Laboratories that run assays in microplates want the plates fed to readers, washers and dispensers overnight, without a person at the bench. They need a benchtop cylindrical robot: an arm that swings, rises and reaches, turns the plate in its gripper, and works from two stacks of plates beside it. A PC commands it.

Dealers sell it and set it up on site with hand tools, so it must travel with its stacks off. It stands among instruments on a dry bench. No loose cable may catch labware, and a power cut must drop neither the plate nor the arm. Plates sit slightly askew in some nests and at heights that the PC knows only roughly, so the robot has to find and square them itself.

The maker builds laboratory automation in a small machine shop. It has no injection moulds or stamping presses, and one fitter builds each robot by hand.

| Need | Target or limit |
|---|---|
| Yearly volume | 150 |
| Labware | ANSI/SLAS footprint, 127.76 x 85.48 mm |
| Payload | 0.5 kg |
| Each stack | at least 25 plates, 14.35 mm high, piled at 12.45 mm |
| Nest height above the bench | 130 to 500 mm |
| Plate centre from swing axis | out to 410 mm, with 130 mm of travel |
| Swing; plate rotation | 300° each |
| Speeds: swing, lift, reach, plate rotation | 100°/s, 250 mm/s, 130 mm/s, 75°/s |
| Placing error at a plate's corner | 1 mm |
| Base, without stacks | within a 400 mm circle |
| Height | 820 mm |
| Mass with empty stacks | 30 kg |
| Lift's works | closed to a 12 mm test finger |
| Mains | 100 to 240 V, 110 W, IEC 60320 C14 |
| Command line | RS-232, nine-pin |

## Design

The plate is light, so most of what the motors move is the arm itself. I estimate 0.5 kg for the gripper, 0.78 kg for the sliding part of the arm and 1.7 kg for the part that rides on the lift. With the payload that is about 3.5 kg, or 34 N on the lift. The harder case is a crash: the lift drives the gripper down onto an instrument with its motor's peak force, and the arm's weight adds to it. I size the arm for that.

**A lift that is fast and still holds**

The lift must do 250 mm/s. A fine screw that holds its load by friction, say 5 mm lead, would need 3,000 rpm, where a stepper has little torque left. An open belt over a 24-tooth 3 mm pulley gives 0.6 N m / 11.5 mm = 52 N, but if it breaks, the arm falls whatever brake the motor has. I take a steep screw, 12.7 mm across with 25.4 mm lead. At 305 mm/s it turns at 720 rpm, where I count on a third of the NEMA 23 motor's 1.2 N m. That gives 0.4 x 2π x 0.75 / 0.0254 = 74 N, twice the load, and about 150 N at peak. At a crawl the motor could push with some 220 N on its full 2 A, so the controller holds it to 1.35 A there, which leaves 150 N.

Such a screw runs back, so it needs a brake. The load puts 34 x 25.4 / 2π = 137 N mm on the screw, and a 0.5 N m spring-applied brake holds that. It is keyed to the screw itself, because a 1:1 belt lies between screw and motor.

A size 20 profile rail on a 63.5 x 22.2 mm aluminium spine carries the arm's moment. The two end plates are dowelled to the spine, which lines the screw's bearings up with the rail. The column's covers are then only skins: 1.21 mm steel, laser-cut and bent.

**The gap in the column**

The arm has to leave the column through a slot longer than the lift's travel. I close it with two stiff lips 10 mm apart, so the blade between them can be only 7.5 mm thick. A blade that thin all the way from the rail would be 95 mm long and would sway badly with each swing. So it is thin only over 4.8 mm, between the lips, and a rib stiffens it behind them. The waist alone gives 0.013 mm per newton sideways at full reach; the same section over 95 mm would give some twenty times that. I estimate 0.026 mm/N for the whole arm.

In a crash the motor's 150 N and some 30 N of weight press on the gripper, and the waist sees up to 180 N x 0.39 m = 70 N m. Its section is 7.5 x 23 mm, less a 5.5 mm hole for a sensor lead, which leaves about 543 mm³ and 129 MPa, against a yield near 500 MPa. The carriage is one milled piece of 7075-T6, wet painted because a powder oven would soften it.

**Reach and swing**

A rigid arm sliding through the column would stick out behind it by the length of its stroke and sweep the neighbours. A telescope stays inside its own length. Its inner arm rides on a 12 mm rail, with one long block in the outer arm. At full reach the two overlap by 67 mm, so a second block of 45 mm has no room. The crash moment on it is up to 180 N x 0.197 m = 35 N m. I put the block's capacity at about 36 N m, which leaves nothing for the impact or for an error in that figure. Before release the lift's current limit must come down or a stronger block go in. A NEMA 17 motor on a 12.7 mm lead gives 0.087 x 2π x 0.7 / 0.0127 = 30 N. The moving 1.78 kg needs about 3 N to reach speed in 0.1 s.

Driven directly, the swing would have 0.6 N m for an inertia of about 0.4 kg m², half of it gripper and payload at 457 mm. That means over a second to reach speed. An 8:1 belt gives 0.6 x 8 x 0.96 = 4.6 N m, and 115°/s in under 0.2 s. The column stands on a hollow steel spindle in two 6008 bearings, 46 mm apart between centres. The crash's 180 N x 0.457 m = 82 N m puts 1.8 kN on each, well within their static rating of about 11 kN. It would also tip the robot: about the far feet, 0.1 m behind the axis, 180 N x 0.557 m = 100 N m works against under 30 N m from the robot's weight. So four M5 studs hold the base plate to the bench through free holes in its rim, and the buyer has to allow drilling, which is still to be asked. Two of them always lie about 0.2 m from the far feet, and even without the weight's help they pull only some 250 N each. The studs come in the box with washers and nuts; the dealer draws them up snug against the feet and locks them with a second nut under the bench. The model ends at the bench's top and leaves them out.

The base is a sand casting in A356, because one piece then carries the bearing hub, the motor's bosses and both panel seats. Sand asks for draft (1° outside, 1.5° inside), walls of at least 6 mm and fillets of 3 mm or more. The rim, the hub's pad and bore, and the panel seats are then machined.

**Landing on a plate**

Springs shut the jaws and a motor opens them, so they stay shut in a power cut. At about 12.7 N a jaw, the neoprene pads hold 0.5 kg with a friction of 4.9 / (2 x 12.7) = 0.19. A rocker ties the jaws together, so they centre the plate across. A centring plate above it with bevelled ends squares it lengthwise and catches one that lies 1.9 mm off.

To find the plate, the lower gripper floats 3.5 mm and trips a sensor. In a plain bush with 26.5 mm engaged, a push on the plate's end, 64 mm out, would lock it at a friction of 0.21. I use a ball bush on a hardened spigot.

The wrist needs little torque but little play. A 28 mm stepper with a 14:1 gearhead and 2:1 bevels gives 0.03 x 28 x 0.75 = 0.63 N m.

**Getting the wiring round four axes**

If the trunk's 42 cores twisted in the 115 mm spindle, they would take 3° per millimetre on every full swing. Instead, flat ribbons wind on edge in a cassette under the tower's pulley, like a clock spring, and rise through the spindle untwisted. An energy chain takes those for the arm on to the carriage, a 0.2 mm flat cable rolls inside the telescope, and the gripper's leads wind in a small cup over the wrist. The cassette's tray and hub, the flat cable's guide, the reach screw's guard, the cup and the gripper leads' mast are sintered PA12: odd, lightly loaded shapes that need no mould.

The stacks are a 3 mm aluminium extrusion, since one profile gives plate guides, crowned ends and room for the jaws. Windows are then milled in. The brackets of lift, reach and wrist are milled; most flat pieces and the base's sheet brackets are laser-cut. Motors, rails, screws, bearings, supply and sensors are bought.

The mains stays on one side of the base behind an earthed barrier, and nothing above 24 V goes up the spindle. The stop button is on a plug-in pendant; the panel has none. With a shorting plug in the pendant's socket the arm would run without one, so the robot has no such plug and the pendant stays in. Pulling it out stops the arm as the button does.

**Building and servicing it**

The base is closed first, then the controller is plugged in through the fan's window. The gripper and telescope are built on the bench and hung in the open column, which is bolted to the spindle. The column's covers and the arm's side plates follow, and six screws take the covers off again. On site the dealer screws the base to the bench, fits the centring plate and the fingers, screws the stack base to the rim with three screws and slips the stacks over their guide blocks.

**Check against the brief**

- Volume: met as to tooling; no piece made for it needs an injection mould or a stamping press. The casting needs a pattern and the stacks an extrusion die. The shop's hours for three robots a week have yet to be worked out.
- Labware: met; pads open to 90.5 mm and shut to 80.
- Payload: met by the lift, 74 N against 34 N; grip not yet shown (see power cut) and to be tested with wet plates.
- Stacks: met, 30 plates; the top one ends at 471 mm in a 478 mm stack.
- Nest height: met, 115 to 572 mm. In a nest at 130 mm the gripper touches the plate only 4.25 mm before the lift's stop, and needs about 2 mm of that to trip the sensor. As it lands, its fingers reach 11 mm below the plate's underside, so a nest must leave that much room beside the plate's long sides, and 4.4 mm at the short ones for the centring plate's ends. The buyer must say whether his nests do.
- Reach: 457 mm, met. Travel: met, 457 - 326 = 131 mm from stop to stop. The controller's limits lie 0.5 mm from each, which leaves 130 mm; the fitter sets them from the stops themselves.
- Swing and rotation: met, 345° and 350°.
- Speeds: met by calculation, 115°/s, 305 mm/s, 152 mm/s and 88°/s.
- Placing error: to be tested. Gearhead and bevels leave 0.3° of play, or 0.4 mm at a corner, before the arm's sway and the play in the swing's belt and the reach nut, which have to be added up before release.
- Base and height: met, 358 mm and 740 mm.
- Mass: met, 26.9 kg, partly estimated.
- Test finger: met, 10 mm between the lips. If the arm drew in to 305 mm, though, the gripper's neck would close to about 4 mm from the arm's nose, with 60 N and, at a crawl, up to 90 N. A warning isn't enough for such a pinch, so the inner arm and its nut block reach 21 mm further back, and the inner stop and home sensor act at 326 mm. This leaves a gap of 25.3 mm, where ISO 13854 asks 25 mm for a finger. A hand under the gripper is not yet protected: the lift can press it with up to 180 N, so it needs a guard or a lower force.
- Power cut: met for the arm, 0.5 N m of brake against 0.137. The plate is held at rest, but a brake that catches the lift going down can slow it at up to (124 - 34) / 3.5 = 26 m/s², rotors not counted. The pads then need a friction of 0.7, so the stop must be made gentler or the springs stronger.
- Loose cables: met; apart from 7 mm of flat cable between column and arm, only the cords at the base's panel run outside.
- Askew plates and rough heights: to be tested. The open jaws take a plate 2.5 mm off across, the bevels one 1.9 mm off lengthwise.
- Mains: voltage and inlet met. The 110 W isn't shown, since the supply's full 108 W output would draw more than that; the loads have to be added up and the motor currents limited to suit, then tested.
- Command line: nine-pin socket met, a DE-9 wired to the controller; its RS-232 driver has yet to be specified.

The grip motor is another thin margin: about 0.1 N m needed against 0.12 rated. The cam's friction must be measured, and a stronger motor chosen if it is higher than reckoned or if the springs are made stronger.

design.py (build123d, millimetres) builds the pieces and their assembly, and ends with product, the parts list, where each made piece names the folder of its shop programs. Its other words: bodies: what moves as one, the first standing still; joins: how the copies of a body hold; joints: a tree, each at 0 in the pose drawn; stops: copies that meet at the end of a range; couples: gears, screws, belts and cables; followers: pushed along until they touch; springs: their two ends; cables: drawn only; order: each copy with the way it comes from, and how far; show: about six seconds of the product at work; pushed: stays until it is moved on; yearly: how many are made in a year; spec: the ratings, loads, sizes and flows of such a product; turn: leaves its place by turning; drives: what moves each axis; tools: tool points with their payload; unit: two parts of one bought reducer or screw. Part 1 of 5:

FILE: design.py
"""Four-axis cylindrical microplate robot with a two-place stack base."""
import functools
import math

from build123d import *


# ---------------------------------------------------------------- axes and pose
TURN = -105
TURN_END = 172.5  # 345 degrees between the stops
LIFT_DOWN, LIFT_UP = 229, 228  # 457 of lift
REACH, REACH_IN, REACH_OUT = 370, 326, 457  # wrist axis from tower axis; drawn in, the gripper's neck leaves a finger 25 before the arm's nose
WRIST_END = 175  # 350 degrees between the stops
GRIP = 69
FLOAT = 3.5  # the gripper's lower part gives this much on landing
DECK_Z, TOWER_Z, ARM_Z, HAND_Z, POD_Z = 38, 167, 424, 371, 34  # each link's datum above the table

# ---------------------------------------------------------------- screws; all that go into metal get medium threadlocker
PITCH = {1.6: 0.35, 2: 0.4, 2.5: 0.45, 3: 0.5, 4: 0.7, 5: 0.8, 6: 1.0, 8: 1.25}
CLEAR = {1.6: 1.8, 2: 2.4, 2.5: 2.9, 3: 3.4, 4: 4.5, 5: 5.5, 6: 6.6}
COUNTERBORE = {1.6: 3.5, 2.5: 5.0, 3: 6.0, 4: 8.0, 5: 9.5, 6: 11.0}
COUNTERSINK = {2.5: 4.7, 3: 5.6, 4: 8.96, 5: 11.2}  # ISO 7046 up to M3, ISO 10642 above
LEAD_IN, PRESS = 0.5, 0.02  # the holes of pressed pins are reamed this much under
SLIP = 0.03  # and the holes that slip over a pair of dowels this much over, for the scatter of their distance

# ---------------------------------------------------------------- base, z from the base plate's top
PLATE_R, PLATE_T = 179, 6.35
RIM_R, RIM_HOLES, RIM_FIRST, RIM_LEAD_IN = 168, 36, 7.5, 0.75  # the holes at 17.5, 127.5, 217.5 and 307.5 degrees take the bench's studs
FOOT_R, FOOT_FIRST = 142, 35
HOUSING_R, HOUSING_FLAT, HOUSING_H, HOUSING_EDGE = 156.5, 143, 116, 3
SEAM, SEAM_X = (1.2, 1), -67  # width and depth of the seam that runs over the roof from the connector panel's middle to under the column
HOUSING_DRAFT, ROOM_DRAFT = 1, 1.5
WALL, PANEL_WALL, CAST_FILLET = 6, 13, 4
ROOF_Z = HOUSING_H - WALL
HOUSING_SCREWS = [(x, y) for x in (-45, 45) for y in (-134, 134)]
HUB_R, HUB_Z, PAD_R, PAD_Z = 44, 52, 56, 117  # bearing hub and the machined pad on it
R_BEARING = (40, 68, 15)  # 6008
R_SHOULDER_Z, R_SHOULDER_D = 56, 62
R_INNER_SPACER_D, R_SPACER_L = 46, PAD_Z - R_SHOULDER_Z - 2 * R_BEARING[2]
RETAINER_D, RETAINER_BORE, STEEL_T = 90, 61, 3.04
STOP_R, STOP_D, STOP_L, STOP_OUT = 61.2, 8, 24, 10  # two pins on this radius leave 15 degrees dead and bear 100 N at full reach
DOWEL_D, DOWEL_L = 5, 20  # the spine's dowels and the tower's home flag
HOME_R = 50  # radius of the tower's home sensor and flag
SPINDLE_BORE, SPINDLE_Z, SPINDLE_SEAT_D, SPINDLE_STEP_Z = 25, 17, 36, 44
FLANGE_D, FLANGE_T, FLANGE_PCD, PILOT_D, PILOT_H = 60, 10.5, 49, 36, 3
KEY, KEY_Z, KEY_DEPTH = (10, 6, 22), 31, 3.7  # DIN 6885-3 A, for shafts of 30 to 38
BELT_PITCH, R_BELT_W, Z_BELT_W, BELT_PLAY, PULLEY_FLANGE, PULLEY_HUB = 3, 15, 9, 1.3, 1.2, 6.2  # HTD 3M
R_TEETH, R_PINION_TEETH, R_BELT_TEETH, R_BELT_Z = 160, 20, 179, 26.05  # 8 : 1
R_MOTOR_ANGLE, R_MOTOR_Z, R_PLATE_T, STANDOFF_L = 225, 43.5, 4.76, 55
R_STANDOFFS = [(u, v) for u in (92, 118) for v in (-38, 38)]
NEMA23, NEMA23_HOLES, NEMA23_PILOT = 56.4, 47.14, 38.1
NEMA17, NEMA17_HOLES, NEMA17_PILOT = 42.3, 31, 22
PANEL_W, PANEL_H, PANEL_T, PANEL_FACE = 127, 114, 1.52, 142
PANEL_SEAT = PANEL_FACE - STEEL_T - PANEL_T
FRAME_OPENING, WINDOW = (119, 72), (114, 70)
PANEL_SCREWS = [(u, v) for u in (-57, -6.5, 6.5, 57) for v in (-46, 46)]
INLET_AT, INLET_CUT = (-35.5, 0), (28, 54)  # IEC 60320 C14 with switch and fuse drawer
POWER_LAMP_AT, ROUND_SOCKETS_AT, SERIAL_AT = (0, 19.5), [(19, 19.5), (38.5, 19.5)], (38.5, -4)
SERIAL_SCREWS = 25  # DE-9 jack screws
PANEL_FAN_AT, STATUS_LAMP_AT = (-10, 0), (41, 20)
FAN, FAN_T, FAN_HOLES, FAN_BORE, GUARD_T = 60, 10, 50, 57, 4
TRAY_T, TRAY_BEND, TRAY_H, TRAY_FOOT = 1.9, 2, 104, 30
TRAY_X, TRAY_SCREWS = 81, [(105, -50), (105, 50)]  # the controller faces the fan's window, through which it is plugged
SUPPLY_Y, SUPPLY_BRACKET_SCREWS = 88, [(-45, 108), (45, 108)]  # the mains keeps to this side, low voltage to the other
PANEL_EARTH_AT, ROOF_EARTH_AT, PLATE_EARTH_AT, EARTH_LAYERS = (-5, -2), (-90, 28), (-114, 25), (0.8, 0.9, 3.2)  # tag, lock washer, nut
BARRIER_X, BARRIER_Y, BARRIER_H, BARRIER_FOOT = -84, (-20, 85.5), 80, 18  # a wall between the mains leads and the tower's pulley and belt
BARRIER_SCREWS, MAINS_CLIP_AT, P_CLIP = [(-95, -10), (-95, 76)], (68, 42.3), (5, 1.2, 10.5)  # the clip's bundle, its band, and how far its screw lies from the leads
VENT, VENT_Y, VENTS_X, MESH = (36, 6), -104, range(-36, 37, 12), (114, 42, 0.9)  # the fan's air leaves through wire mesh, far from supply and controller
HARNESS_CLAMPS_AT, HARNESS_Z, HARNESS_TAB = [(-50, -118), (50, -118)], 8, 2.5  # they hold the mesh too
TRUNK_W, TRUNK_X, GROMMET_Z = 11, 2, 119  # the trunk's width, where it rises in the spindle, and where it is gripped
TRUNK_RIBBONS = {"trunk power": [0.9, 0.9], "trunk signal": [1.3, 1.3]}  # high-flex, 26 AWG at a pitch of 1: two of 11 cores, two screened ones of 10, face to face
TRUNK_T = sum(map(sum, TRUNK_RIBBONS.values()))
LOOP_R, LOOP_WALL, LOOP_H, LOOP_EXIT, LOOP_COILS = 78, 2, 14, 60, 2  # on edge in a closed cassette they wind between 1.7 and 3.5 turns; the tower uses 2.15 to 3.1
LOOP_SLOT, LOOP_LID_T, LOOP_LID_BORE, LOOP_EAR_R = TRUNK_T + 0.4, 1.21, 38, 86
REEL_R, REEL_Z, REEL_NECK_D, REEL_PILOT_H, REEL_PCD, REEL_SUNK, REEL_RUN = 24, (3, 13), 35.4, 8, 30.5, 3, 11.5  # the cassette's hub, on the spindle's end
TIE, TIE_LOOP = (2.5, 1), (TRUNK_T + 2, TRUNK_W)  # a tie's strap, and what it is drawn round: the ribbons and a tongue
SUPPLY, SUPPLY_HOLES, SUPPLY_Z = (129, 97, 30), (105, 77), 57
BOARD, BOARD_HOLES, BOARD_T, BOARD_Z, BOARD_STANDOFF, PLUG_H = (140, 92), (130, 82), 1.6, 58, 8, 8
BOARD_SOCKETS = {  # across and up from the controller board's middle, all inside the window
    "supply": (48, 21), "tower sensor": (14, 1), "status lamp": (25, 2), "base fan": (35, 2), "pendant": (-51, 21), "vision": (-51, 6), "serial": (-43, 25), "power lamp": (-43, 16),
    "tower encoder": (-43, 5), "tower motor": (-48, -14), "trunk signal": (-14, 1), "trunk power": (-4, -17)}
COLUMN_BOARD, COLUMN_BOARD_HOLES, BOARD_SPACER = (76, 56), [(-34, 24), (34, -24)], 3
COLUMN_SOCKETS = {"trunk power": (29, 0), "trunk signal": (17, 0), "arm signal": (-17, 0), "arm power": (-29, 0), "lift motor": (16, -21),
                  "lift encoder": (-20, 22), "lift sensor": (-6, 22), "lift brake": (9, 21), "column fan": (26, 22)}
JUNCTION, JUNCTION_HOLES = (73, 25), [(-32, -6), (31, -5)]
JUNCTION_SOCKETS = {"ribbon": (-24.5, 7.5), "arm power": (-20.5, -7), "sensor": (-4.5, -7), "arm signal": (13.5, -7), "motor": (-2.5, 7.5), "encoder": (27, 7.5)}
WRIST_BOARD, WRIST_BOARD_HOLES, WRIST_BOARD_SPACER = (52, 28), [(-22, 10), (22, 10)], 1
WRIST_SOCKETS = {"ribbon": (-12.5, -7.5), "motor": (6.5, -8), "encoder": (18.5, -8),
                 "grip motor": (-20, 1.5), "grip encoder": (-11.5, 1.5), "grip sensor": (-2.5, 1.5), "contact sensor": (6, 1.5), "sensor": (14.5, 1.5)}
SENSOR, SENSOR_HOLE_X, SENSOR_GRIP = (15, 5, 4.5), -4.5, 2.4

# ---------------------------------------------------------------- column, x forward, z from the foot plate's underside
COLUMN_FRONT, COLUMN_REAR, COLUMN_FACE, COLUMN_SIDE = 70.4, -123, 50, 70
COLUMN_SIDE_FRONT, COLUMN_SIDE_REAR = 22, -74
COLUMN_H, SKIRT, END_T = 569, 9, 15.88
COVER_T, COVER_BEND, COVER_GAP = 1.21, 3, 0.1
SLOT_W, SLOT_Z = 23, (23, 553)
COVER_SCREW_Y, COVER_REAR_SCREW_Y, COVER_LAP = -13, 36, (-20, -2)
LIP_W, LIP_T, LIP_GAP = 24, 1.52, 10  # two stiff black lips keep a finger out of the slot
TOP_FAN_X, TOP_POCKET = -88, 12.5
RAIL_X, Z_RAIL_L, Z_RAIL_PITCH, Z_RAIL_SEAT_Y = -38, 535, 60, -39.5  # size 20 rail
Z_BLOCK_HOLES, Z_BLOCK_Z = (32, 36), 28
SPINE_W, SPINE_T, SPINE_FACE = 63.5, 22.225, -38.5
SPINE_SCREWS, SPINE_DOWELS = 34, 52  # two dowels at each end line the screw's bearings up with the rail
SPINE_L, SPINE_Y = COLUMN_H - 2 * END_T, SPINE_FACE - SPINE_T / 2
Z_SCREW_Y, Z_SCREW_D, Z_LEAD, Z_NUT_D, Z_NUT_PCD = 27, 12.7, 25.4, 20, 26
Z_BEARING = (8, 22, 7)  # 608
Z_TEETH, Z_BELT_TEETH, Z_BELT_Z, Z_MOUNT_H, Z_MOTOR_Y = 24, 60, 24.85, 25, 20  # 1 : 1
Z_MOTOR_X = RAIL_X - math.sqrt(((Z_BELT_TEETH - Z_TEETH) * BELT_PITCH / 2) ** 2 - (Z_SCREW_Y - Z_MOTOR_Y) ** 2)
Z_MOUNT_FLANGE, Z_MOUNT_SCREWS, Z_TUNNEL = (40, 8), [(17, 34.5), (-17, -34.5)], 18  # half width and thickness; slots that tension the belt from above
BRAKE_D, BRAKE_L, BRAKE_PCD, ENCODER_L = 46, 25, 39, 9  # the brake holds the screw itself, whatever becomes of the belt
Z_SHOULDER_GAP = 1.5  # between the screw's upper shoulder and the encoder, for the scatter of the screw's length
Z_KEY, Z_KEY_DEPTH = (2, 2, 10), 1.2  # DIN 6885 A, under the screw's pulley and the brake's hub
Z_SENSOR_AT, Z_SENSOR_SUNK = (-38, -3.2), 5
Z_CLIPS_Z, CLIP_REACH, CLIP_BAND, CLIP_LEGS = (80, 280), 14, 1.2, 2.6  # flat clips on the spine's back hold the trunk so far from their screws
CHAIN, CHAIN_L, CHAIN_Y, CHAIN_END_L, CHAIN_END_HOLES = (15, 18), 360, 54.75, 20, 10  # the lift's energy chain hangs in a loop of R38
CHAIN_RIBBONS = {"arm power": (10, [0.9]), "arm signal": (9, [1.3, 1.3])}  # of the trunk's kinds: one of 10 cores, two screened ones of 8
CHAIN_FIXED_Z, CHAIN_MOVING_Z, CHAIN_SPACER = 303, 38, 8  # where it leaves its ends, on the column and on the arm
CHAIN_PLATE_Z, CHAIN_PLATE_H, CHAIN_PLATE_SCREWS = 328, 64, 44

# ---------------------------------------------------------------- outer arm, x from the tower axis, z from its underside
ARM_REAR, ARM_H, ARM_W, BAR_T, SIDE_T = 79, 75, 38.1, 11.5, 1.9
NOSE_LOW, NOSE_HIGH, NOSE_LOW_R, NOSE_HIGH_R = 280, 304, 10, 12
SIDE_SCREWS = [(x, z) for x in (100, 258) for z in (BAR_T / 2, ARM_H - BAR_T / 2)]
ROOT_X, BAR_SCREW_Y = 85.5, 13.5  # the bars butt on the carriage's head
BLADE_Y, BLADE_H, TAIL_T, TAIL_W, RIB_Z = 3.5, 31, 13, 44, 11  # a rib as wide as the head stiffens the blade against the tower's swing
TAIL_Y = BLADE_Y - TAIL_T
WAIST_X, WAIST_Y, WAIST_Z = (67.2, 72), -4, (20, 43)  # the blade is thin only between the lips, and stays 25 from both ends of the slot
ARCH_X, RAMP_X = 58, 41  # where its lower and its upper edge rise to the waist
TAIL_Z = (TOWER_Z + END_T + LIFT_DOWN - ARM_Z, TOWER_Z + COLUMN_H - END_T - LIFT_UP - ARM_Z)  # its ends are the lift's stops
NUT_BRACKET_Y, NUT_BRACKET_Z, NUT_BRACKET_T = 41, 21.5, 16
Y_SCREW_Z, Y_SCREW_D, Y_LEAD, Y_SCREW_END = 54.5, 6.35, 12.7, 262
Y_BEARING = (5, 16, 5)  # 625
Y_MOTOR_X, Y_BRACKET_T, Y_BRACKET_SCREWS_Z, COUPLING_X = 29, 7.94, (15.5, 25), 43
Y_BRACKET_LEG = -30
Y_BLOCK_X, Y_BLOCK, Y_BLOCK_HOLES, Y_BLOCK_Z, Y_BLOCK_SUNK = 260.5, (45.4, 27, 13), (20, 20), 4, 1.8  # size 12 rail
BAR_DOWELS, BAR_DOWEL_D, BAR_DOWEL_L = [(-7, 4.5), (7, 4.5)], 3, 12  # they line the rail up with the screw
Y_SENSOR_AT, Y_SENSOR_LEAD_AT, SMALL_PLUG_HOLE = (-8, 24.5), (-0.25, 37), 5.5
RIBBON_W, RIBBON_Z, RIBBON_SLOT_Y = 17, 36.1, 5.3  # a 16-way flat cable 0.2 thick, on edge
RIBBON_Y, RIBBON_LOOP_X = (7.4, 7.2, -11.3), 99  # its run out, its run back and its moving run; the centre of the R9 loop with the arm drawn in
TONGUE_X, TONGUE_Y, TONGUE_Z, TONGUE_FOOT = 192, (7.5, 9.5), (27.3, 46.2), 3  # the guide that carries it into the inner arm
TONGUE_SCREWS, TONGUE_ROOF_Y, TONGUE_NOSE = [(12.4, 28), (12.4, 45.5)], -5.5, (6, 1.5, 3)  # the nose's length, and what it tapers by sideways and upward
CLAMP_T, CLAMP_GAP, CLAMP_PAD = 1.52, 1.5, (6, RIBBON_W, 2)  # a steel plate presses a foam pad on the ribbon at each end of its loop
TOE_CLAMP_X, TOE_CLAMP_L, TOE_CLAMP_SEAT, TOE_CLAMP_SCREWS = 176, 15.5, 6, 9  # the one at the guide's tip is screwed down beyond the ribbon's fold
ARM_JUNCTION_AT = (21.5, 15.5)

# ---------------------------------------------------------------- inner arm, x from the wrist axis, z as the outer arm
INNER_W, INNER_Z, INNER_TIP_X, INNER_WALL = 36.5, (12.3, 62.7), 6, 2.25
INNER_REAR = ROOT_X - REACH_IN  # meets the carriage's head when drawn in
BEAM_W, BEAM_Z, BEAM_NOSE_Z, CHANNEL_W, CHANNEL_Z = 31.8, (12.5, 21.5), 24.5, 28, 17
Y_RAIL_L, Y_RAIL_X, Y_RAIL_PITCH = 198, -120.5, 25
NUT_BLOCK_X, NUT_BLOCK_T, NUT_BLOCK_TOP, Y_NUT_D, Y_NUT_HOLES, Y_NUT_FLANGE = -235.2, 12, 59.5, 10, 18, 3
HORNS_W, HORNS_Z, HORN_WAY = 17, 65.5, 24.4  # the nut block's horns run in a pocket of the top bar, whose end is the stop at full reach
HORNS_POCKET = (REACH_IN + NUT_BLOCK_X - 1, REACH_OUT + NUT_BLOCK_X + NUT_BLOCK_T)
GUARD_END, GUARD_WALL, GUARD_FLANGE, GUARD_LEG_Y = -40, 1.2, 2.5, (-14.5, -11.4)  # a trough keeps the leads off the screw
CLAMP_BAR_X, CLAMP_BAR, CLAMP_BAR_SCREWS = -213, (8, 28), 22.4  # it holds the ribbon's moving end against the trough's leg
RIBBON_WINDOW, RIBBON_WINDOW_Z, WINDOW_LEAD = (24, 22.7, 2.1), 36.65, 0.8  # in the nut block: 1.8 clear of the guide at the least
FOOT_SCREW_Y = 9.5  # screws up through the beam, either side of the rail
INNER_SCREWS = [(-13, 21), (NUT_BLOCK_X + NUT_BLOCK_T / 2, 39.5)]
P_MOTOR_X, P_MOTOR_Z, P_BRACKET_T, P_BRACKET_TOP, P_MOTOR_PCD, P_MOTOR_PILOT = -27.35, 36, 6.35, 50.3, 22, 14
P_BEARING, P_BOSS_D, P_BOSS_Z, P_LIP_Z, P_SPACER_L = (10, 19, 5), 24, 3, 4.5, 7  # 6800
BEVEL_MODULE, BEVEL_TEETH, BEVEL_FACE, P_SET_SCREW_Z = 0.8, (16, 32), 4.5, 26.3  # 2 : 1 after the gearhead
BEVEL_BACKLASH, WHEEL_TOP_Z, SHIM_T = 0.04, 30.68, 0.5  # a lapped pair: 0.18 degrees at the wrist; the shim is picked to take up the end float
P_STOP_R, P_STOP_D, P_STOP_L, P_STOP_OUT, P_SENSOR_X = 15, 1.5, 10, 2.2, 15.8
BOND = 0.05  # room for retaining compound
WRIST_BOARD_X = -130
LEAD_D, LEAD_COILS, LEAD_Z = 1.1, 4, 52.2  # the gripper's four leads lie one on another in a spiral over the wrist, which takes four turns
CUP_R, CUP_WALL, CUP_TOP, CUP_TAB, CUP_SCREW_Y, CUP_TIE_X = 15.5, 1.2, 59.9, 2.5, 5.5, -17.5  # the inner cover is its lid

# ---------------------------------------------------------------- gripper, z from its underside
DRUM_R, DRUM_Z, DRUM_EDGE, NECK_R, NECK_TOP, FLARE = 41.5, (10, 28.5), 2.5, 17.5, 64.9, 10
DRUM_ROOF, BUSH, BUSH_Z, BUSH_BOSS_D = 21, (20, 28, 30), 17.5, 34  # a ball bush, KH 2030: a load on one end of the plate can't lock it
BODY_R, BODY_TOP, HAND_COVER_T = 38, 12, 1.21
SPIGOT_TOP, GRIP_MOTOR_Z, GRIP_MOTOR_HOLES, MOTOR_WELL_D = BUSH_Z + BUSH[2] - FLOAT, 10.5, 9, 16.5
SPIGOT_FLANGE, SPIGOT_PCD, SPIGOT_SCREW_ANGLES, SPIGOT_LIP = (33, 3), 27, (115, 165), (15, 41.5)  # its screws keep clear of the rocker
LEAD_NOTCH, SPIGOT_COVE = (3.2, 4.5), (1, 0.25)  # the spigot is set down over the sensors' leads, with their plugs on; the radius and depth of its relief for the wheel
SHAFT_SEAT_D, SHAFT_SEAT_Z, SHAFT_HEAD_D, SHAFT_BORE, SHAFT_FLARE, SHAFT_TOP = 12, (SPIGOT_TOP + FLOAT, 55.5), 14, 6, 2, 87
MAST_D, MAST_TOP, MAST_FOOT, MAST_LEADS_R, SHRINK_Z = 4.8, 109.3, 3, 1.85, (47, 94)  # the leads rise through the shaft on a mast, under heat-shrink
HANGERS, HANGER_L, HANGER_SLOT = [(29, 14), (-29, -14)], 12, (4.8, 4.04)  # shoulder screws; the first keys the body in a radial slot
HAND_COVER_SCREWS, CENTRING_SCREWS = [(-8.5, 29), (8.5, -29)], [(-30, 0), (30, 0)]
GRIP_SENSOR_AT, GRIP_SENSOR_TURN, GRIP_SENSOR_Z, CONTACT_SENSOR_AT = (25.2, 6.1), 169, 8.4, (-25.5, 6.5)
JAW_T, JAW_Z, LEG_X, SLIDE_BAR_Y = 4.76, 1.28, (15, 21.5), (11, 15)
JAW_SHUT, JAW_OPEN, NOSE_R = 2.75, 2.5, 1.5  # each jaw from a plate's flange: the pads shut to 80 and open to 90.5
SLIDE_WAY_Z = 6.12  # 0.15 of play, greased
ROCKER_T, ROCKER_W, ROCKER_R, ROCKER_EYE, ROCKER_ROOM = 1.52, 6, 27, (14.25, 19), 7.8  # it ties the jaws together, so that they centre the plate
ROCKER_PIN_AT, ROCKER_PIN_D, ROCKER_PIN_L, ROCKER_PLAY = (sum(LEG_X) / 2, sum(SLIDE_BAR_Y) / 2), 2.5, 6, 0.25
FINGER_TOP, CROSSBAR_Z, TOE_X, RUBBER_T, RUBBER_H = 7, (-18, -12.5), (16, 28), 2, 9
CAM_R, CAM_T, CAM_RAMP, CAM_DWELL = 3.5, 4.5, (8, 145), 158  # each of its two ramps rises between these angles and stays level to the last
GRIP_END, PEG_R, PEG_ANGLE, PEG_D, PEG_L = 150, 6.3, 135, 2, 1.2  # the peg is the encoder's reference at start-up; strokes end short of it
CAM_Z, CAM_SCREW_ANGLE = JAW_Z + 0.1, 270 - PEG_ANGLE  # the set screw lies in the lobe without the peg
SPRING_D, SPRING_WIRE, SPRING_COILS, SPRING_FREE, SPRING_L = 4.5, 0.6, 21, 32, 20  # 12.7 N on each jaw
CENTRING_W, CENTRING_T, CENTRING_HALF, CENTRING_DROP, CENTRING_LEAD = 23, 1.9, 64.3, 20.6, 1.5  # passes the longest footprint of ANSI/SLAS 1, and so a lid
MICROPLATE, MICROPLATE_FLANGE, NEST, HELD_Z = (127.76, 85.48, 14.35), 6.1, 12.45, -27  # ANSI/SLAS 1, 2 and 3
FINGER_Y = MICROPLATE[1] / 2 + RUBBER_T

# ---------------------------------------------------------------- stack base and stacks, x outward, z from the stack base's top
POD_ANGLE, POD_T, POD_INNER_R, POD_OUTER_R = 42.5, 12.7, 158, 527
POD_HALF_INNER, POD_CORNER, POD_HALF_OUTER = 21, (474, 162), 16
POD_STEP = POD_Z - DECK_Z + PLATE_T
POD_SCREW_ANGLES, POD_FEET = (-15, 5, 15), [(461, -108), (461, 108)]  # through three of the rim's holes
STACK_ANGLES, STACK_R, STACK_H, STACK_WALL = (-9, 9), 444, 478, 3
STACK_END, STACK_CROWN, STACK_CORNER, STACK_BULGE, STACK_BULGE_X, STACK_MOUTH = 73, 3, 46.55, 57.5, 51.5, 23
STACK_RIB_X, STACK_RIB_Y = 64.7, 33  # the ribs leave the plates 0.8 a side
FUNNEL, FUNNEL_R, SLOPE = 2, 1.5, 30  # lead-in at the stack's top, its corners, and the angle of this and the guide blocks' lead-ins
SIDE_WINDOW, END_WINDOW, WINDOW_R = (52, 75, 459), (45, 68, 459), 8  # width, from, to
STACK_HOLES, STACK_HOLE_D = [(0, 6), (0, STACK_H - 7), (-21, 62), (21, 62)], 3.5
END_NOTCH = [(78, 26), (58, 50)]  # width and height of its two steps
CATCH_PILOT_Z, CATCH_PILOT_D = 3.5, 2.5  # a small hole under each catch's window
CATCH_X, CATCH_W, CATCH_T, CATCH_Z, CATCH_SCREW_Z, CATCH_TOP, CATCH_LEDGE_Y = 38, 12, 7, (7, 22), 29, 35, 40
GUIDE_X, GUIDE_T, GUIDE_W, GUIDE_STEP, GUIDE_TOP_T, GUIDE_TOP_W, GUIDE_SCREWS = 64.4, 19, 86.5, 42, 12, 76, 50
GUIDE_H = 96  # the pile stands so high that the gripper lands on its last plate and trips the contact sensor before the lift's stop
GUIDE_BEVEL = 2  # on the edge of the step
GUIDE_LEAD, GUIDE_SEAT_W = 6, 54  # the stack's ribs ride down slopes on either side of the plates' seat
GUIDE_RELIEF = (CENTRING_W + 7, 12, 1.5)  # the centring plate's ends pass here when the jaws take the last plate
PLATES_IN_STACK, RACKS_IN_STACK, RACK_H, RACK_PITCH = 21, 6, 50, 59.5

X, Y, Z = Vector(1, 0, 0), Vector(0, 1, 0), Vector(0, 0, 1)
UP, DOWN = (Align.CENTER, Align.CENTER, Align.MIN), (Align.CENTER, Align.CENTER, Align.MAX)


# ================================================================ features that many pieces have
def polar(r, angle):
    return r * math.cos(math.radians(angle)), r * math.sin(math.radians(angle))


def square(pitch, x=0, y=0):
    """The four corners of a square or (width, height) pattern."""
    w, h = pitch if isinstance(pitch, tuple) else (pitch, pitch)
    return [(x + i * w / 2, y + j * h / 2) for i in (-1, 1) for j in (-1, 1)]


def ring(d, count=4, first=45, x=0, y=0):
    return [(x + polar(d / 2, first + k * 360 / count)[0], y + polar(d / 2, first + k * 360 / count)[1]) for k in range(count)]


def on(way, level, points):
    """Places on the face that looks along way and lies at level; points are its other two coordinates, in the order x, y, z."""
    k = [abs(v) for v in way].index(1)
    return [Plane((*p[:k], level, *p[k:]), x_dir=Y if k == 0 else X, z_dir=way).location for p in points]


def within(frames, places):
    return [frame * place for frame in frames for place in places]


def block(x, y, z, mode=Mode.ADD):
    with Locations((sum(x) / 2, sum(y) / 2, sum(z) / 2)):
        Box(abs(x[1] - x[0]), abs(y[1] - y[0]), abs(z[1] - z[0]), mode=mode)


def disc(d, low, high, mode=Mode.ADD):
    with Locations((0, 0, low)):
        Cylinder(d / 2, high - low, align=UP, mode=mode)


def bore(places, d, depth, lead_in=0):
    with Locations(*places):
        Cylinder(d / 2, depth, align=DOWN, mode=Mode.SUBTRACT)
        if lead_in:
            Cone(d / 2, d / 2 + lead_in, lead_in, align=DOWN, mode=Mode.SUBTRACT)


def drill(places, d, depth):
    """A blind hole that ends in the drill's point."""
    bore(places, d, depth)
    with Locations(*[place * Pos(0, 0, -depth) for place in places]):
        Cone(0, d / 2, 0.3 * d, align=DOWN, mode=Mode.SUBTRACT)


def tap(places, d, depth):
    """A blind thread, with its core hole running on under it."""
    drill(places, d - PITCH[d], depth + 1.8 * PITCH[d])
    bore(places, d, depth)


def countersink(places, d, depth):
    bore(places, CLEAR[d], depth)
    with Locations(*places):
        Cone(CLEAR[d] / 2, COUNTERSINK[d] / 2, (COUNTERSINK[d] - CLEAR[d]) / 2, align=DOWN, mode=Mode.SUBTRACT)


def counterbore(places, d, sunk, depth):
    bore(places, CLEAR[d], depth)
    bore(places, COUNTERBORE[d], sunk)


def half_section(*points):
    """The (radius, z) outline of a round piece, ready to revolve about z."""
    return Plane.XZ * Face(Wire.make_polygon(points))


def stop_track(r, start, end, width, pin):
    """An arc slot whose ends meet a pin at these two angles."""
    short = math.degrees((width - pin) / 2 / r)
    return Edge.make_circle(r, start_angle=start + short, end_angle=end - short), width


def corners(sketch, *points):
    return [min(sketch.vertices(), key=lambda v: math.dist((v.X, v.Y), p)) for p in points]


def folded(points, t, radius):
    """The section of a strip of thickness t whose outer face follows the points, turning left at each."""
    way = [(Vector(b) - Vector(a)).normalized() for a, b in zip(points, points[1:])]
    left = [Vector(-w.Y, w.X) for w in way]
    inward = [left[0], *((a + b) / (1 + a.dot(b)) for a, b in zip(left, left[1:])), left[-1]]
    inner = [tuple(Vector(p) + n * t)[:2] for p, n in zip(points, inward)]
    with BuildSketch() as strip:
        Polygon(*points, *inner[::-1], align=None)
        fillet(corners(strip, *points[1:-1]), radius + t)
        fillet(corners(strip, *inner[1:-1]), radius)
    return strip.sketch


def tie_tongue(place, root, ribbons=TRUNK_T):
    """The tongue to which a tie at this place straps ribbons of that thickness; its barb keeps the tie on."""
    back, wide, barb = -TIE_LOOP[0] / 2, (-TIE_LOOP[1] / 2, TIE_LOOP[1] / 2), TIE[0] / 2 + 0.5
    with Locations(place):
        block((back, -back - ribbons), wide, (-root, barb + 2))
        block((back - TIE[1], back), wide, (barb, barb + 2))


def belt_centres(large, small, teeth):
    """Distance between two pulleys on a belt of so many teeth."""
    r1, r2, c = large * BELT_PITCH / math.tau, small * BELT_PITCH / math.tau, teeth * BELT_PITCH / 4
    for _ in range(30):
        a = math.asin((r1 - r2) / c)
        c += (teeth * BELT_PITCH - 2 * c * math.cos(a) - r1 * (math.pi + 2 * a) - r2 * (math.pi - 2 * a)) / 2
    return c


R_MOTOR_U = belt_centres(R_TEETH, R_PINION_TEETH, R_BELT_TEETH)
R_DRIVE = Rot(0, 0, R_MOTOR_ANGLE)
PANEL_SIDES = [Rot(0, 0, a) * Plane((PANEL_SEAT, 0, HOUSING_H / 2), x_dir=Y, z_dir=X).location for a in (0, 180)]  # fan side, connector side
HOME_FLAG_AT = polar(HOME_R, -15)
RETAINER_SCREWS = ring(R_BEARING[1] + 8.4)
HOME_LEAD_AT = (-HOME_R, 16)
LOOP_SCREWS, LOOP_MOUTH_Y, LOOP_Z = ring(2 * LOOP_EAR_R), LOOP_SLOT / 2 - LOOP_R, (LOOP_WALL + LOOP_H) / 2
REEL_SCREWS, REEL_ACCESS, REEL_ACCESS_D = ring(REEL_PCD, 2, 90), ring(REEL_PCD, 2, TURN + 90), 7  # the driver reaches them through the base plate
REEL_BEND_R = ((REEL_R + TRUNK_T / 2) ** 2 - REEL_RUN ** 2) / (2 * REEL_R + TRUNK_T)  # the bend that lays the ribbons on the hub's barrel
REEL_EXIT = math.degrees(math.atan2(REEL_BEND_R, REEL_RUN))
REEL_TIE = Plane((TRUNK_X, (TRUNK_T - TIE_LOOP[0]) / 2, SPINDLE_Z + REEL_PILOT_H + 5), x_dir=Y, z_dir=Z).location
LOOP_TIE = Plane((LOOP_EXIT + 6, LOOP_MOUTH_Y + (TRUNK_T - TIE_LOOP[0]) / 2, LOOP_Z), x_dir=Y, z_dir=X).location
MAINS_CLIP_SEAT = Plane((BARRIER_X - TRAY_T, *MAINS_CLIP_AT), x_dir=Z, z_dir=-X).location
MAINS_CLIP_SCREW = MAINS_CLIP_SEAT * Pos(P_CLIP[2], 0, 0)
Z_KEEPERS = ring(Z_BEARING[1] + 6, 2, 135, RAIL_X, Z_SCREW_Y)  # button heads that overlap the bearing's outer ring
BRAKE_SCREWS = ring(BRAKE_PCD, 4, 45, RAIL_X, Z_SCREW_Y)
SPINE_REAR, SPINE_BACK = RAIL_X - SPINE_W / 2, SPINE_FACE - SPINE_T
CLIP_SEATS = [Plane((TRUNK_X - CLIP_REACH, SPINE_BACK, z), x_dir=X, z_dir=-Y).location for z in Z_CLIPS_Z]
CHAIN_RIBBONS_T = sum(sum(layers) for _, layers in CHAIN_RIBBONS.values())
CHAIN_TIE = Pos((CHAIN[0] + CHAIN_RIBBONS_T - TIE_LOOP[0]) / 2, 0, CHAIN_END_L + 3)
CHAIN_PLATE_HOLES = [(SPINE_Y, CHAIN_PLATE_Z + s * CHAIN_PLATE_SCREWS / 2) for s in (-1, 1)]
CHAIN_END_SCREWS = on(X, 0, [(0, (CHAIN_END_L + s * CHAIN_END_HOLES) / 2) for s in (-1, 1)])
CHAIN_END_SEATS = [Pos(SPINE_REAR + CHAIN_SPACER, CHAIN_Y, CHAIN_FIXED_Z), Pos(Y_MOTOR_X, CHAIN_Y, CHAIN_MOVING_Z) * Rot(0, 0, 180)]  # on the column, on the arm
Y_KEEPERS = ring(Y_BEARING[1] + 6, 2, 0, 0, Y_SCREW_Z)
SPINE_ENDS, SPINE_PINS = ring(SPINE_SCREWS, 2, 180, RAIL_X, SPINE_Y), ring(SPINE_DOWELS, 2, 180, RAIL_X, SPINE_Y)
Z_RAIL_HOLES = [k * Z_RAIL_PITCH for k in range(-4, 5)]
Y_RAIL_HOLES = [(k - 3.5) * Y_RAIL_PITCH for k in range(8)]
NUT_BRACKET_SCREWS = [(RAIL_X + s * Z_BLOCK_HOLES[0] / 2, NUT_BRACKET_Z) for s in (-1, 1)]
BAR_SCREWS = [(y, z) for z in (BAR_T / 2, ARM_H - BAR_T / 2) for y in (-BAR_SCREW_Y, BAR_SCREW_Y)]
Y_BRACKET_SCREWS = [(Y_MOTOR_X + Y_BRACKET_T / 2, z) for z in Y_BRACKET_SCREWS_Z]
NUT_BLOCK_FEET = [(NUT_BLOCK_X + NUT_BLOCK_T / 2, s * FOOT_SCREW_Y) for s in (-1, 1)]
P_BRACKET_FEET = [(P_MOTOR_X + P_BRACKET_T / 2, s * FOOT_SCREW_Y) for s in (-1, 1)]
Y_NUT_SCREWS = ring(Y_NUT_HOLES, 2, 0, 0, Y_SCREW_Z)
TOE_CLAMP_AT = Plane((TOE_CLAMP_X, TONGUE_Y[0] - CLAMP_GAP, RIBBON_Z), x_dir=X, z_dir=-Y).location
TOE_CLAMP_HOLES = ring(TOE_CLAMP_SCREWS, 2, 90, TOE_CLAMP_L - TOE_CLAMP_SEAT / 2)
CLAMP_BAR_AT = Plane((CLAMP_BAR_X, GUARD_LEG_Y[1] + CLAMP_GAP, RIBBON_Z), x_dir=X, z_dir=Y).location
CLAMP_BAR_HOLES = ring(CLAMP_BAR_SCREWS, 2, 90)
TOE_CLAMP_HEADS = within([TOE_CLAMP_AT], on(-Z, TONGUE_Y[0] - TONGUE_Y[1] - CLAMP_GAP, TOE_CLAMP_HOLES))
CLAMP_BAR_HEADS = within([CLAMP_BAR_AT], on(-Z, GUARD_LEG_Y[0] - GUARD_LEG_Y[1] - CLAMP_GAP, CLAMP_BAR_HOLES))
CUP_SCREWS = [(P_MOTOR_X + P_BRACKET_T / 2, s * CUP_SCREW_Y) for s in (-1, 1)]
CUP_MOUTH_Y, CUP_TIE_LOOP = CUP_R - CUP_WALL - LEAD_D / 2, (LEAD_D + 2, 4 * LEAD_D)
CUP_TIE = Plane((CUP_TIE_X, CUP_MOUTH_Y - 1, LEAD_Z + 1.5 * LEAD_D), x_dir=-Y, z_dir=-X).location
SPIGOT_SCREWS = [place for angle in SPIGOT_SCREW_ANGLES for place in ring(SPIGOT_PCD, 2, angle)]
FINGER_SCREWS = [(s * sum(LEG_X) / 2, JAW_Z + JAW_T / 2) for s in (-1, 1)]
STACK_PLACES = [Rot(0, 0, a) * Pos(STACK_R, 0, 0) for a in STACK_ANGLES]
GUIDE_PLACES = within(STACK_PLACES, [Rot(0, 0, 0), Rot(0, 0, 180)])
GUIDE_HOLES = [(GUIDE_X - GUIDE_T / 2, s * GUIDE_SCREWS / 2) for s in (-1, 1)]
CATCH_PLACES = [Rot(0, 0, a) * Pos(s * CATCH_X, 0, 0) for a in (0, 180) for s in (-1, 1)]
COLUMN_BOARD_SEAT = Plane((SPINE_REAR - STEEL_T, 0, CHAIN_PLATE_Z), x_dir=-Y, z_dir=-X).location
ARM_JUNCTION_SEAT = Plane((ARM_JUNCTION_AT[0], BLADE_Y, ARM_JUNCTION_AT[1]), x_dir=-X, z_dir=Y).location
WRIST_BOARD_SEAT = Pos(WRIST_BOARD_X, 0, BEAM_Z[1])
SENSOR_SCREW = Pos(SENSOR_HOLE_X, 0, 0)
SENSOR_SEATS = {  # each in the frame of the link that carries it
    "R": Rot(0, 0, 180) * Pos(HOME_R, 0, PAD_Z) * Rot(0, 0, 90),
    "Z": on(-Z, COLUMN_H - END_T + Z_SENSOR_SUNK, [Z_SENSOR_AT])[0],
    "Y": on(X, ROOT_X, [Y_SENSOR_AT])[0],
    "P": Pos(P_SENSOR_X, 0, BEAM_NOSE_Z) * Rot(0, 0, 90),
    "contact": Pos(*CONTACT_SENSOR_AT, BODY_TOP),  # it looks up at the drum's roof
    "grip": Pos(*GRIP_SENSOR_AT, GRIP_SENSOR_Z) * Rot(0, 0, GRIP_SENSOR_TURN),
}


# ================================================================ base
def make_base_plate():
    with BuildPart() as plate:
        disc(2 * PLATE_R, -PLATE_T, 0)
        bore(on(Z, 0, ring(2 * RIM_R, RIM_HOLES, RIM_FIRST)), CLEAR[5], PLATE_T, RIM_LEAD_IN)
        bore(on(Z, 0, ring(2 * FOOT_R, 4, FOOT_FIRST)), 8, PLATE_T)
        bore(on(Z, 0, TRAY_SCREWS + SUPPLY_BRACKET_SCREWS + BARRIER_SCREWS + LOOP_SCREWS + HARNESS_CLAMPS_AT + [PLATE_EARTH_AT]), 4, PLATE_T)  # the last on a pad left bare
        bore(on(Z, 0, REEL_ACCESS), REEL_ACCESS_D, PLATE_T)
        with BuildSketch(), Locations(*[(x, VENT_Y) for x in VENTS_X]):
            SlotOverall(*VENT, rotation=90)
        extrude(amount=-PLATE_T, mode=Mode.SUBTRACT)
        countersink(on(-Z, -PLATE_T, HOUSING_SCREWS), 5, PLATE_T)
    return plate.part


def hanging_boss(r, low, core=0):
    """Section of a drafted boss that hangs from the roof, with a fillet at its root."""
    root = r + (ROOF_Z - low) * math.tan(math.radians(ROOM_DRAFT))
    with BuildSketch(Plane.XZ) as boss:
        Polygon((core, low), (r, low), (root, ROOF_Z), (root + CAST_FILLET, ROOF_Z), (root + CAST_FILLET, ROOF_Z + 1), (core, ROOF_Z + 1), align=None)
        fillet(corners(boss, (root, ROOF_Z)), CAST_FILLET - 1)
    return boss.sketch


def housing_room():
    with BuildPart() as room:
        with BuildSketch() as floor:
            Circle(HOUSING_R - WALL)
            Rectangle(2 * (HOUSING_FLAT - PANEL_WALL), 2 * (HOUSING_FLAT - WALL), mode=Mode.INTERSECT)
            fillet(floor.vertices(), 3 * CAST_FILLET)
        extrude(amount=ROOF_Z, taper=ROOM_DRAFT)
        with Locations(*HOUSING_SCREWS):  # bosses for the base plate's screws
            Cone(7, 7 + ROOF_Z * math.tan(math.radians(ROOM_DRAFT)), ROOF_Z, align=UP, mode=Mode.SUBTRACT)
        fillet(room.edges().filter_by(lambda e: e.length > ROOF_Z and min(math.dist(tuple(e.center())[:2], p) for p in HOUSING_SCREWS) < 12), 2 * CAST_FILLET)
        fillet(room.edges().group_by(Axis.Z)[-1], CAST_FILLET)
    return room.part


def housing_casting(stock=0):
    """The housing as cast: a drum with four flats, open below. stock lies on the faces that are machined."""
    with BuildPart() as boss:  # four carry the tower's motor and one the earth tag
        revolve(hanging_boss(7, R_MOTOR_Z + STANDOFF_L - stock), Axis.Z)
    with BuildPart() as stop_boss:
        revolve(hanging_boss(STOP_D, PAD_Z + STOP_OUT - STOP_L - 5), Axis.Z)
    with BuildPart() as casting:
        with BuildSketch() as outline:
            Circle(HOUSING_R)
            Rectangle(2 * HOUSING_FLAT, 2 * HOUSING_FLAT, mode=Mode.INTERSECT)
            fillet(outline.vertices(), 20)
        extrude(amount=HOUSING_H, taper=HOUSING_DRAFT)
        fillet(casting.edges().group_by(Axis.Z)[-1], HOUSING_EDGE)
        add(housing_room(), mode=Mode.SUBTRACT)
        if stock:
            extrude(casting.faces().sort_by(Axis.Z)[0], stock)
        revolve(hanging_boss(HUB_R, HUB_Z), Axis.Z)
        with Locations(*within([R_DRIVE], on(Z, 0, R_STANDOFFS)), ROOF_EARTH_AT):
            add(boss.part)
        with Locations((-STOP_R, 0)):
            add(stop_boss.part)
        revolve(half_section((0, HOUSING_H), (PAD_R + 1, HOUSING_H), (PAD_R - stock, PAD_Z + stock), (0, PAD_Z + stock)), Axis.Z)
    return casting.part


def make_base_housing():
    with BuildPart() as housing:
        add(housing_casting())
        bore(on(Z, PAD_Z, [(0, 0)]), R_SHOULDER_D, PAD_Z - HUB_Z)
        bore(on(Z, PAD_Z, [(0, 0)]), R_BEARING[1], PAD_Z - R_SHOULDER_Z, LEAD_IN)
        tap(on(Z, PAD_Z, RETAINER_SCREWS), 4, 10.5)
        drill(on(Z, HOUSING_H, [(-STOP_R, 0)]), STOP_D - PRESS, STOP_L - STOP_OUT)
        tap([SENSOR_SEATS["R"] * SENSOR_SCREW], 2, 4.3)
        bore(on(Z, PAD_Z, [HOME_LEAD_AT]), SMALL_PLUG_HOLE, PAD_Z - ROOF_Z + 2)  # the home sensor's lead
        with BuildSketch(Plane.XY.offset(HOUSING_H)), Locations((SEAM_X, 0)):
            SlotOverall(HOUSING_FLAT + SEAM_X, SEAM[0], align=(Align.MAX, Align.CENTER))
        extrude(amount=-SEAM[1], mode=Mode.SUBTRACT)
        tap(on(-Z, 0, HOUSING_SCREWS), 5, 12)
        tap(within([R_DRIVE], on(-Z, R_MOTOR_Z + STANDOFF_L, R_STANDOFFS)), 5, 9.4)
        tap(on(-Z, R_MOTOR_Z + STANDOFF_L, [ROOF_EARTH_AT]), 4, 8)  # its face is left bare
        for side in PANEL_SIDES:
            with BuildSketch(Plane(side)):
                Rectangle(PANEL_W + 1, HOUSING_H + 2)
            extrude(amount=10, mode=Mode.SUBTRACT)
            with BuildSketch(Plane(side)):
                RectangleRounded(*WINDOW, 7)
            extrude(amount=-PANEL_WALL - 3, mode=Mode.SUBTRACT)
            bore(within([side], on(Z, 0, PANEL_SCREWS)), 3, PANEL_WALL)
    return housing.part


def make_panel_frame():
    with BuildPart() as frame:
        with BuildSketch():
            RectangleRounded(PANEL_W, PANEL_H, 2)
            RectangleRounded(*FRAME_OPENING, 6, mode=Mode.SUBTRACT)
        extrude(amount=STEEL_T)
        countersink(on(Z, STEEL_T, PANEL_SCREWS), 3, STEEL_T)
    return frame.part


def panel_blank():
    RectangleRounded(PANEL_W, PANEL_H, 2)
    with Locations(*PANEL_SCREWS):
        Circle(CLEAR[3] / 2, mode=Mode.SUBTRACT)


def make_connector_panel():
    with BuildPart() as panel:
        with BuildSketch():
            panel_blank()
            with Locations(INLET_AT):
                RectangleRounded(*INLET_CUT, 1, mode=Mode.SUBTRACT)
            with Locations(PANEL_EARTH_AT):
                Circle(2, mode=Mode.SUBTRACT)  # for a flush clinch stud under the label
            with Locations(POWER_LAMP_AT, *ROUND_SOCKETS_AT):
                Circle(5.1, mode=Mode.SUBTRACT)
            with Locations(SERIAL_AT):
                RectangleRounded(19.4, 11, 2.5, mode=Mode.SUBTRACT)
                with GridLocations(SERIAL_SCREWS, 1, 2, 1):
                    Circle(1.6, mode=Mode.SUBTRACT)
        extrude(amount=PANEL_T)
    return panel.part


def make_fan_panel():
    with BuildPart() as panel:
        with BuildSketch():
            panel_blank()
            with Locations(PANEL_FAN_AT):
                Circle(FAN_BORE / 2, mode=Mode.SUBTRACT)
            with Locations(*square(FAN_HOLES, *PANEL_FAN_AT)):
                Circle(CLEAR[3] / 2, mode=Mode.SUBTRACT)
            with Locations(STATUS_LAMP_AT):
                Circle(8.1, mode=Mode.SUBTRACT)
        extrude(amount=PANEL_T)
    return panel.part


def spindle_outline():
    """Outside of the spindle from the bottom up, as (radius, z)."""
    seat, journal, top = SPINDLE_SEAT_D / 2, R_BEARING[0] / 2, TOWER_Z - DECK_Z
    relief, upper = R_SHOULDER_Z + R_BEARING[2] + 1, PAD_Z - R_BEARING[2] - 1
    return [(seat - 1, SPINDLE_Z), (seat, SPINDLE_Z + 1), (seat, SPINDLE_STEP_Z), (journal - 1, SPINDLE_STEP_Z), (journal, SPINDLE_STEP_Z + 1),  # M40 x 1.5 from here
            (journal, relief), (journal - 0.25, relief + 1), (journal - 0.25, upper - 1), (journal, upper), (journal, PAD_Z),
            (journal + 4, PAD_Z), (journal + 4, top - FLANGE_T), (FLANGE_D / 2, top - FLANGE_T), (FLANGE_D / 2, top),
            (PILOT_D / 2 - 0.02, top), (PILOT_D / 2 - 0.02, top + PILOT_H - LEAD_IN), (PILOT_D / 2 - 0.02 - LEAD_IN, top + PILOT_H)]

def make_spindle():
    outline, inside = spindle_outline(), SPINDLE_BORE / 2
    top = outline[-1][1]
    with BuildPart() as spindle:
        revolve(half_section(*outline, (inside + 1, top), (inside, top - 1), (inside, SPINDLE_Z + 1), (inside + 1, SPINDLE_Z)), Axis.Z)
        tap(on(Z, TOWER_Z - DECK_Z, ring(FLANGE_PCD)), 5, 6.9)
        tap(on(-Z, SPINDLE_Z, REEL_SCREWS), 2.5, 6.2)
        with BuildSketch(Plane.YZ.offset(SPINDLE_SEAT_D / 2 - KEY_DEPTH)):
            with Locations((0, KEY_Z)):
                SlotOverall(KEY[2], KEY[0], rotation=90)
        extrude(amount=KEY[1], mode=Mode.SUBTRACT)
    return spindle.part


def spacer_ring(outside, inside, length):
    with BuildPart() as spacer:
        disc(outside, 0, length)
        chamfer(spacer.edges().filter_by(GeomType.CIRCLE), 0.3)
        disc(inside, 0, length, Mode.SUBTRACT)
    return spacer.part


def make_tower_bearing_spacer():
    return spacer_ring(R_BEARING[1] - 0.2, R_SHOULDER_D, R_SPACER_L)


def make_tower_inner_spacer():  # as long as the outer one, so that the nut draws up solid
    return spacer_ring(R_INNER_SPACER_D, R_BEARING[0] + 0.1, R_SPACER_L)


def make_bearing_retainer():
    with BuildPart() as retainer:
        disc(RETAINER_D, 0, STEEL_T)
        disc(RETAINER_BORE, 0, STEEL_T, Mode.SUBTRACT)
        countersink(on(Z, STEEL_T, RETAINER_SCREWS), 4, STEEL_T)
    return retainer.part


def make_tower_motor_plate():  # its slots tension the belt
    with BuildPart() as plate:
        with BuildSketch() as outline:
            Polygon((82, -46), (128, -46), (143, -29), (143, 29), (128, 46), (82, 46), align=None)
            fillet(outline.vertices(), 3)
            with Locations((R_MOTOR_U, 0)):
                Circle(NEMA23_PILOT / 2 + 0.15, mode=Mode.SUBTRACT)
            with Locations(*R_STANDOFFS):
                SlotCenterToCenter(4, CLEAR[5], mode=Mode.SUBTRACT)
        extrude(amount=-R_PLATE_T)
        bore(on(Z, 0, square(NEMA23_HOLES, R_MOTOR_U)), 4, R_PLATE_T)
    return plate.part


TRAY_SECTION = [(TRAY_X, TRAY_H), (TRAY_X, 0), (TRAY_X + TRAY_FOOT, 0)]
SUPPLY_SECTION = [(SUPPLY_Y - TRAY_T, TRAY_H), (SUPPLY_Y - TRAY_T, 0), (SUPPLY_Y - TRAY_T + TRAY_FOOT, 0)]
BARRIER_SECTION = [(BARRIER_X - BARRIER_FOOT, 0), (BARRIER_X, 0), (BARRIER_X, BARRIER_H)]


def make_electronics_tray():
    with BuildPart() as tray:
        extrude(Plane.XZ * folded(TRAY_SECTION, TRAY_T, TRAY_BEND), BOARD[0] / 2, both=True)
        bore(on(Z, TRAY_T, TRAY_SCREWS), CLEAR[4], TRAY_T)
        bore(on(-X, TRAY_X, square(BOARD_HOLES, 0, BOARD_Z)), 4.2, TRAY_T)
    return tray.part


def make_supply_bracket():  # its wing meets the mains barrier, and only the 24 V leads pass over it
    with BuildPart() as bracket:
        extrude(Plane.YZ.offset(BARRIER_X) * folded(SUPPLY_SECTION, TRAY_T, TRAY_BEND), SUPPLY[0] / 2 - BARRIER_X, dir=X)
        block((BARRIER_X, -SUPPLY[0] / 2), (SUPPLY_Y - TRAY_T, SUPPLY_Y), (BARRIER_H, TRAY_H), Mode.SUBTRACT)
        block((BARRIER_X, BARRIER_X + 10), (SUPPLY_Y + 20, SUPPLY_Y + TRAY_FOOT), (0, TRAY_T), Mode.SUBTRACT)  # round a foot's stud
        bore(on(Z, TRAY_T, SUPPLY_BRACKET_SCREWS), CLEAR[4], TRAY_T)
        bore(on(Y, SUPPLY_Y, square(SUPPLY_HOLES, 0, SUPPLY_Z)), CLEAR[3], TRAY_T)
    return bracket.part


def make_mains_barrier():  # earthed through its screws
    with BuildPart() as barrier:
        extrude(Plane.XZ.offset(-BARRIER_Y[0]) * folded(BARRIER_SECTION, TRAY_T, TRAY_BEND), BARRIER_Y[1] - BARRIER_Y[0], dir=Y)
        bore(on(Z, TRAY_T, BARRIER_SCREWS), CLEAR[4], TRAY_T)
        bore([MAINS_CLIP_SCREW], 5.4, TRAY_T)  # for a clinch nut
    return barrier.part


def cassette_plan(wall):
    """The round chamber and its mouth, grown by a wall."""
    Circle(LOOP_R + wall)
    with Locations((LOOP_EXIT / 2, LOOP_MOUTH_Y)):
        Rectangle(LOOP_EXIT, LOOP_SLOT + 2 * wall)


def cassette_outline():
    cassette_plan(LOOP_WALL)
    with PolarLocations((LOOP_R + LOOP_EAR_R) / 2, 4, 45):
        SlotCenterToCenter(LOOP_EAR_R - LOOP_R, 11)
    with Locations(*LOOP_SCREWS):
        Circle(CLEAR[4] / 2, mode=Mode.SUBTRACT)


def make_loop_tray():  # the trunk's ribbons wind and unwind in it like a clock's spring
    with BuildPart() as tray:
        with BuildSketch():
            cassette_outline()
        extrude(amount=LOOP_H)
        with BuildSketch(Plane.XY.offset(LOOP_WALL)) as room:
            cassette_plan(0)
            fillet(corners(room, (math.sqrt(LOOP_R ** 2 - (LOOP_R - LOOP_SLOT) ** 2), LOOP_SLOT - LOOP_R)), LOOP_WALL / 2)  # the wall ends round where the mouth leaves the chamber
        extrude(amount=LOOP_H, mode=Mode.SUBTRACT)
        tie_tongue(LOOP_TIE, 8)
        bore(on(Z, LOOP_WALL, REEL_ACCESS), REEL_ACCESS_D, LOOP_WALL)
    return tray.part


def make_loop_lid():  # it keeps the coils on edge, and off the pulley
    with BuildPart() as lid:
        with BuildSketch():
            cassette_outline()
            Circle(LOOP_LID_BORE / 2, mode=Mode.SUBTRACT)
        extrude(amount=LOOP_LID_T)
    return lid.part


def make_loop_hub():  # it turns with the spindle and winds the ribbons, which are folded up in its slot
    pilot, top = SPINDLE_BORE / 2 - 0.25, SPINDLE_Z + REEL_PILOT_H
    with BuildPart() as hub:
        revolve(half_section((0, REEL_Z[0]), (REEL_R, REEL_Z[0]), (REEL_R, REEL_Z[1]), (REEL_NECK_D / 2, REEL_Z[1]), (REEL_NECK_D / 2, SPINDLE_Z),
                             (pilot, SPINDLE_Z), (pilot, top - 1.5), (pilot - 1.5, top), (0, top)), Axis.Z)
        with BuildSketch():
            with BuildLine():
                Line((TRUNK_X - TRUNK_W / 2 - 0.5, 0), (REEL_RUN, 0))
                CenterArc((REEL_RUN, REEL_BEND_R), REEL_BEND_R, -90, 90 + REEL_EXIT)
            trace(line_width=LOOP_SLOT)
        extrude(amount=top, mode=Mode.SUBTRACT)
        tie_tongue(REEL_TIE, 7)
        counterbore(on(-Z, REEL_Z[0], REEL_SCREWS), 2.5, REEL_SUNK, SPINDLE_Z - REEL_Z[0])
    return hub.part


def bare_board(size, holes, d):
    with BuildPart() as board:
        with BuildSketch():
            Rectangle(*size)
            with Locations(*holes):
                Circle(d / 2, mode=Mode.SUBTRACT)
        extrude(amount=BOARD_T)
    return board.part


def make_controller_board():
    return bare_board(BOARD, square(BOARD_HOLES), 3.2)


def make_column_board():
    return bare_board(COLUMN_BOARD, COLUMN_BOARD_HOLES, 2.7)


def make_junction_board():
    return bare_board(JUNCTION, JUNCTION_HOLES, 2.7)


def make_wrist_board():
    return bare_board(WRIST_BOARD, WRIST_BOARD_HOLES, 2.7)


# ================================================================ column
def column_half(front=COLUMN_FRONT):
    """Corners of the column's left half, from the front round to the rear."""
    return [(front, COLUMN_FACE), (COLUMN_SIDE_FRONT, COLUMN_SIDE), (COLUMN_SIDE_REAR, COLUMN_SIDE), (COLUMN_REAR, COLUMN_FACE)]


def end_plate_outline():
    Polygon(*column_half(), *[(x, -y) for x, y in column_half()[::-1]], align=None)
    offset(amount=-COVER_T - COVER_GAP, kind=Kind.INTERSECTION)


def cover_threads(z):
    tap(on(X, COLUMN_FRONT - COVER_T - COVER_GAP, [(COVER_SCREW_Y, z)]), 3, 7)
    tap(on(-X, COLUMN_REAR + COVER_T + COVER_GAP, [(-COVER_REAR_SCREW_Y, z), (COVER_REAR_SCREW_Y, z)]), 3, 8)


def make_column_foot_plate():
    with BuildPart() as plate:
        with BuildSketch() as outline:
            end_plate_outline()
            fillet(outline.vertices(), 2 * COVER_BEND)
        extrude(amount=END_T)
        bore(on(Z, END_T, [(0, 0)]), SPINDLE_BORE, END_T, 1)
        bore(on(-Z, 0, [(0, 0)]), PILOT_D, PILOT_H + 0.5, LEAD_IN)
        counterbore(on(Z, END_T, ring(FLANGE_PCD)), 5, 5.5, END_T)
        bore(on(Z, END_T, [(RAIL_X, Z_SCREW_Y)]), Z_BEARING[1], Z_BEARING[2], 0.3)
        bore(on(Z, END_T, [(RAIL_X, Z_SCREW_Y)]), Z_BEARING[1] - 3, END_T)
        bore(on(Z, END_T, Z_KEEPERS), 4, END_T)
        counterbore(on(-Z, 0, SPINE_ENDS), 6, 6.5, END_T)
        bore(on(Z, END_T, SPINE_PINS), DOWEL_D + SLIP, END_T)
        bore(on(Z, END_T, [(STOP_R, 0)]), STOP_D - PRESS, END_T)
        bore(on(Z, END_T, [HOME_FLAG_AT]), DOWEL_D - PRESS, END_T)
        tap(on(Z, END_T, [(Z_MOTOR_X + x, Z_MOTOR_Y + y) for x, y in Z_MOUNT_SCREWS]), 4, 8.7)
        cover_threads(END_T / 2)
    return plate.part
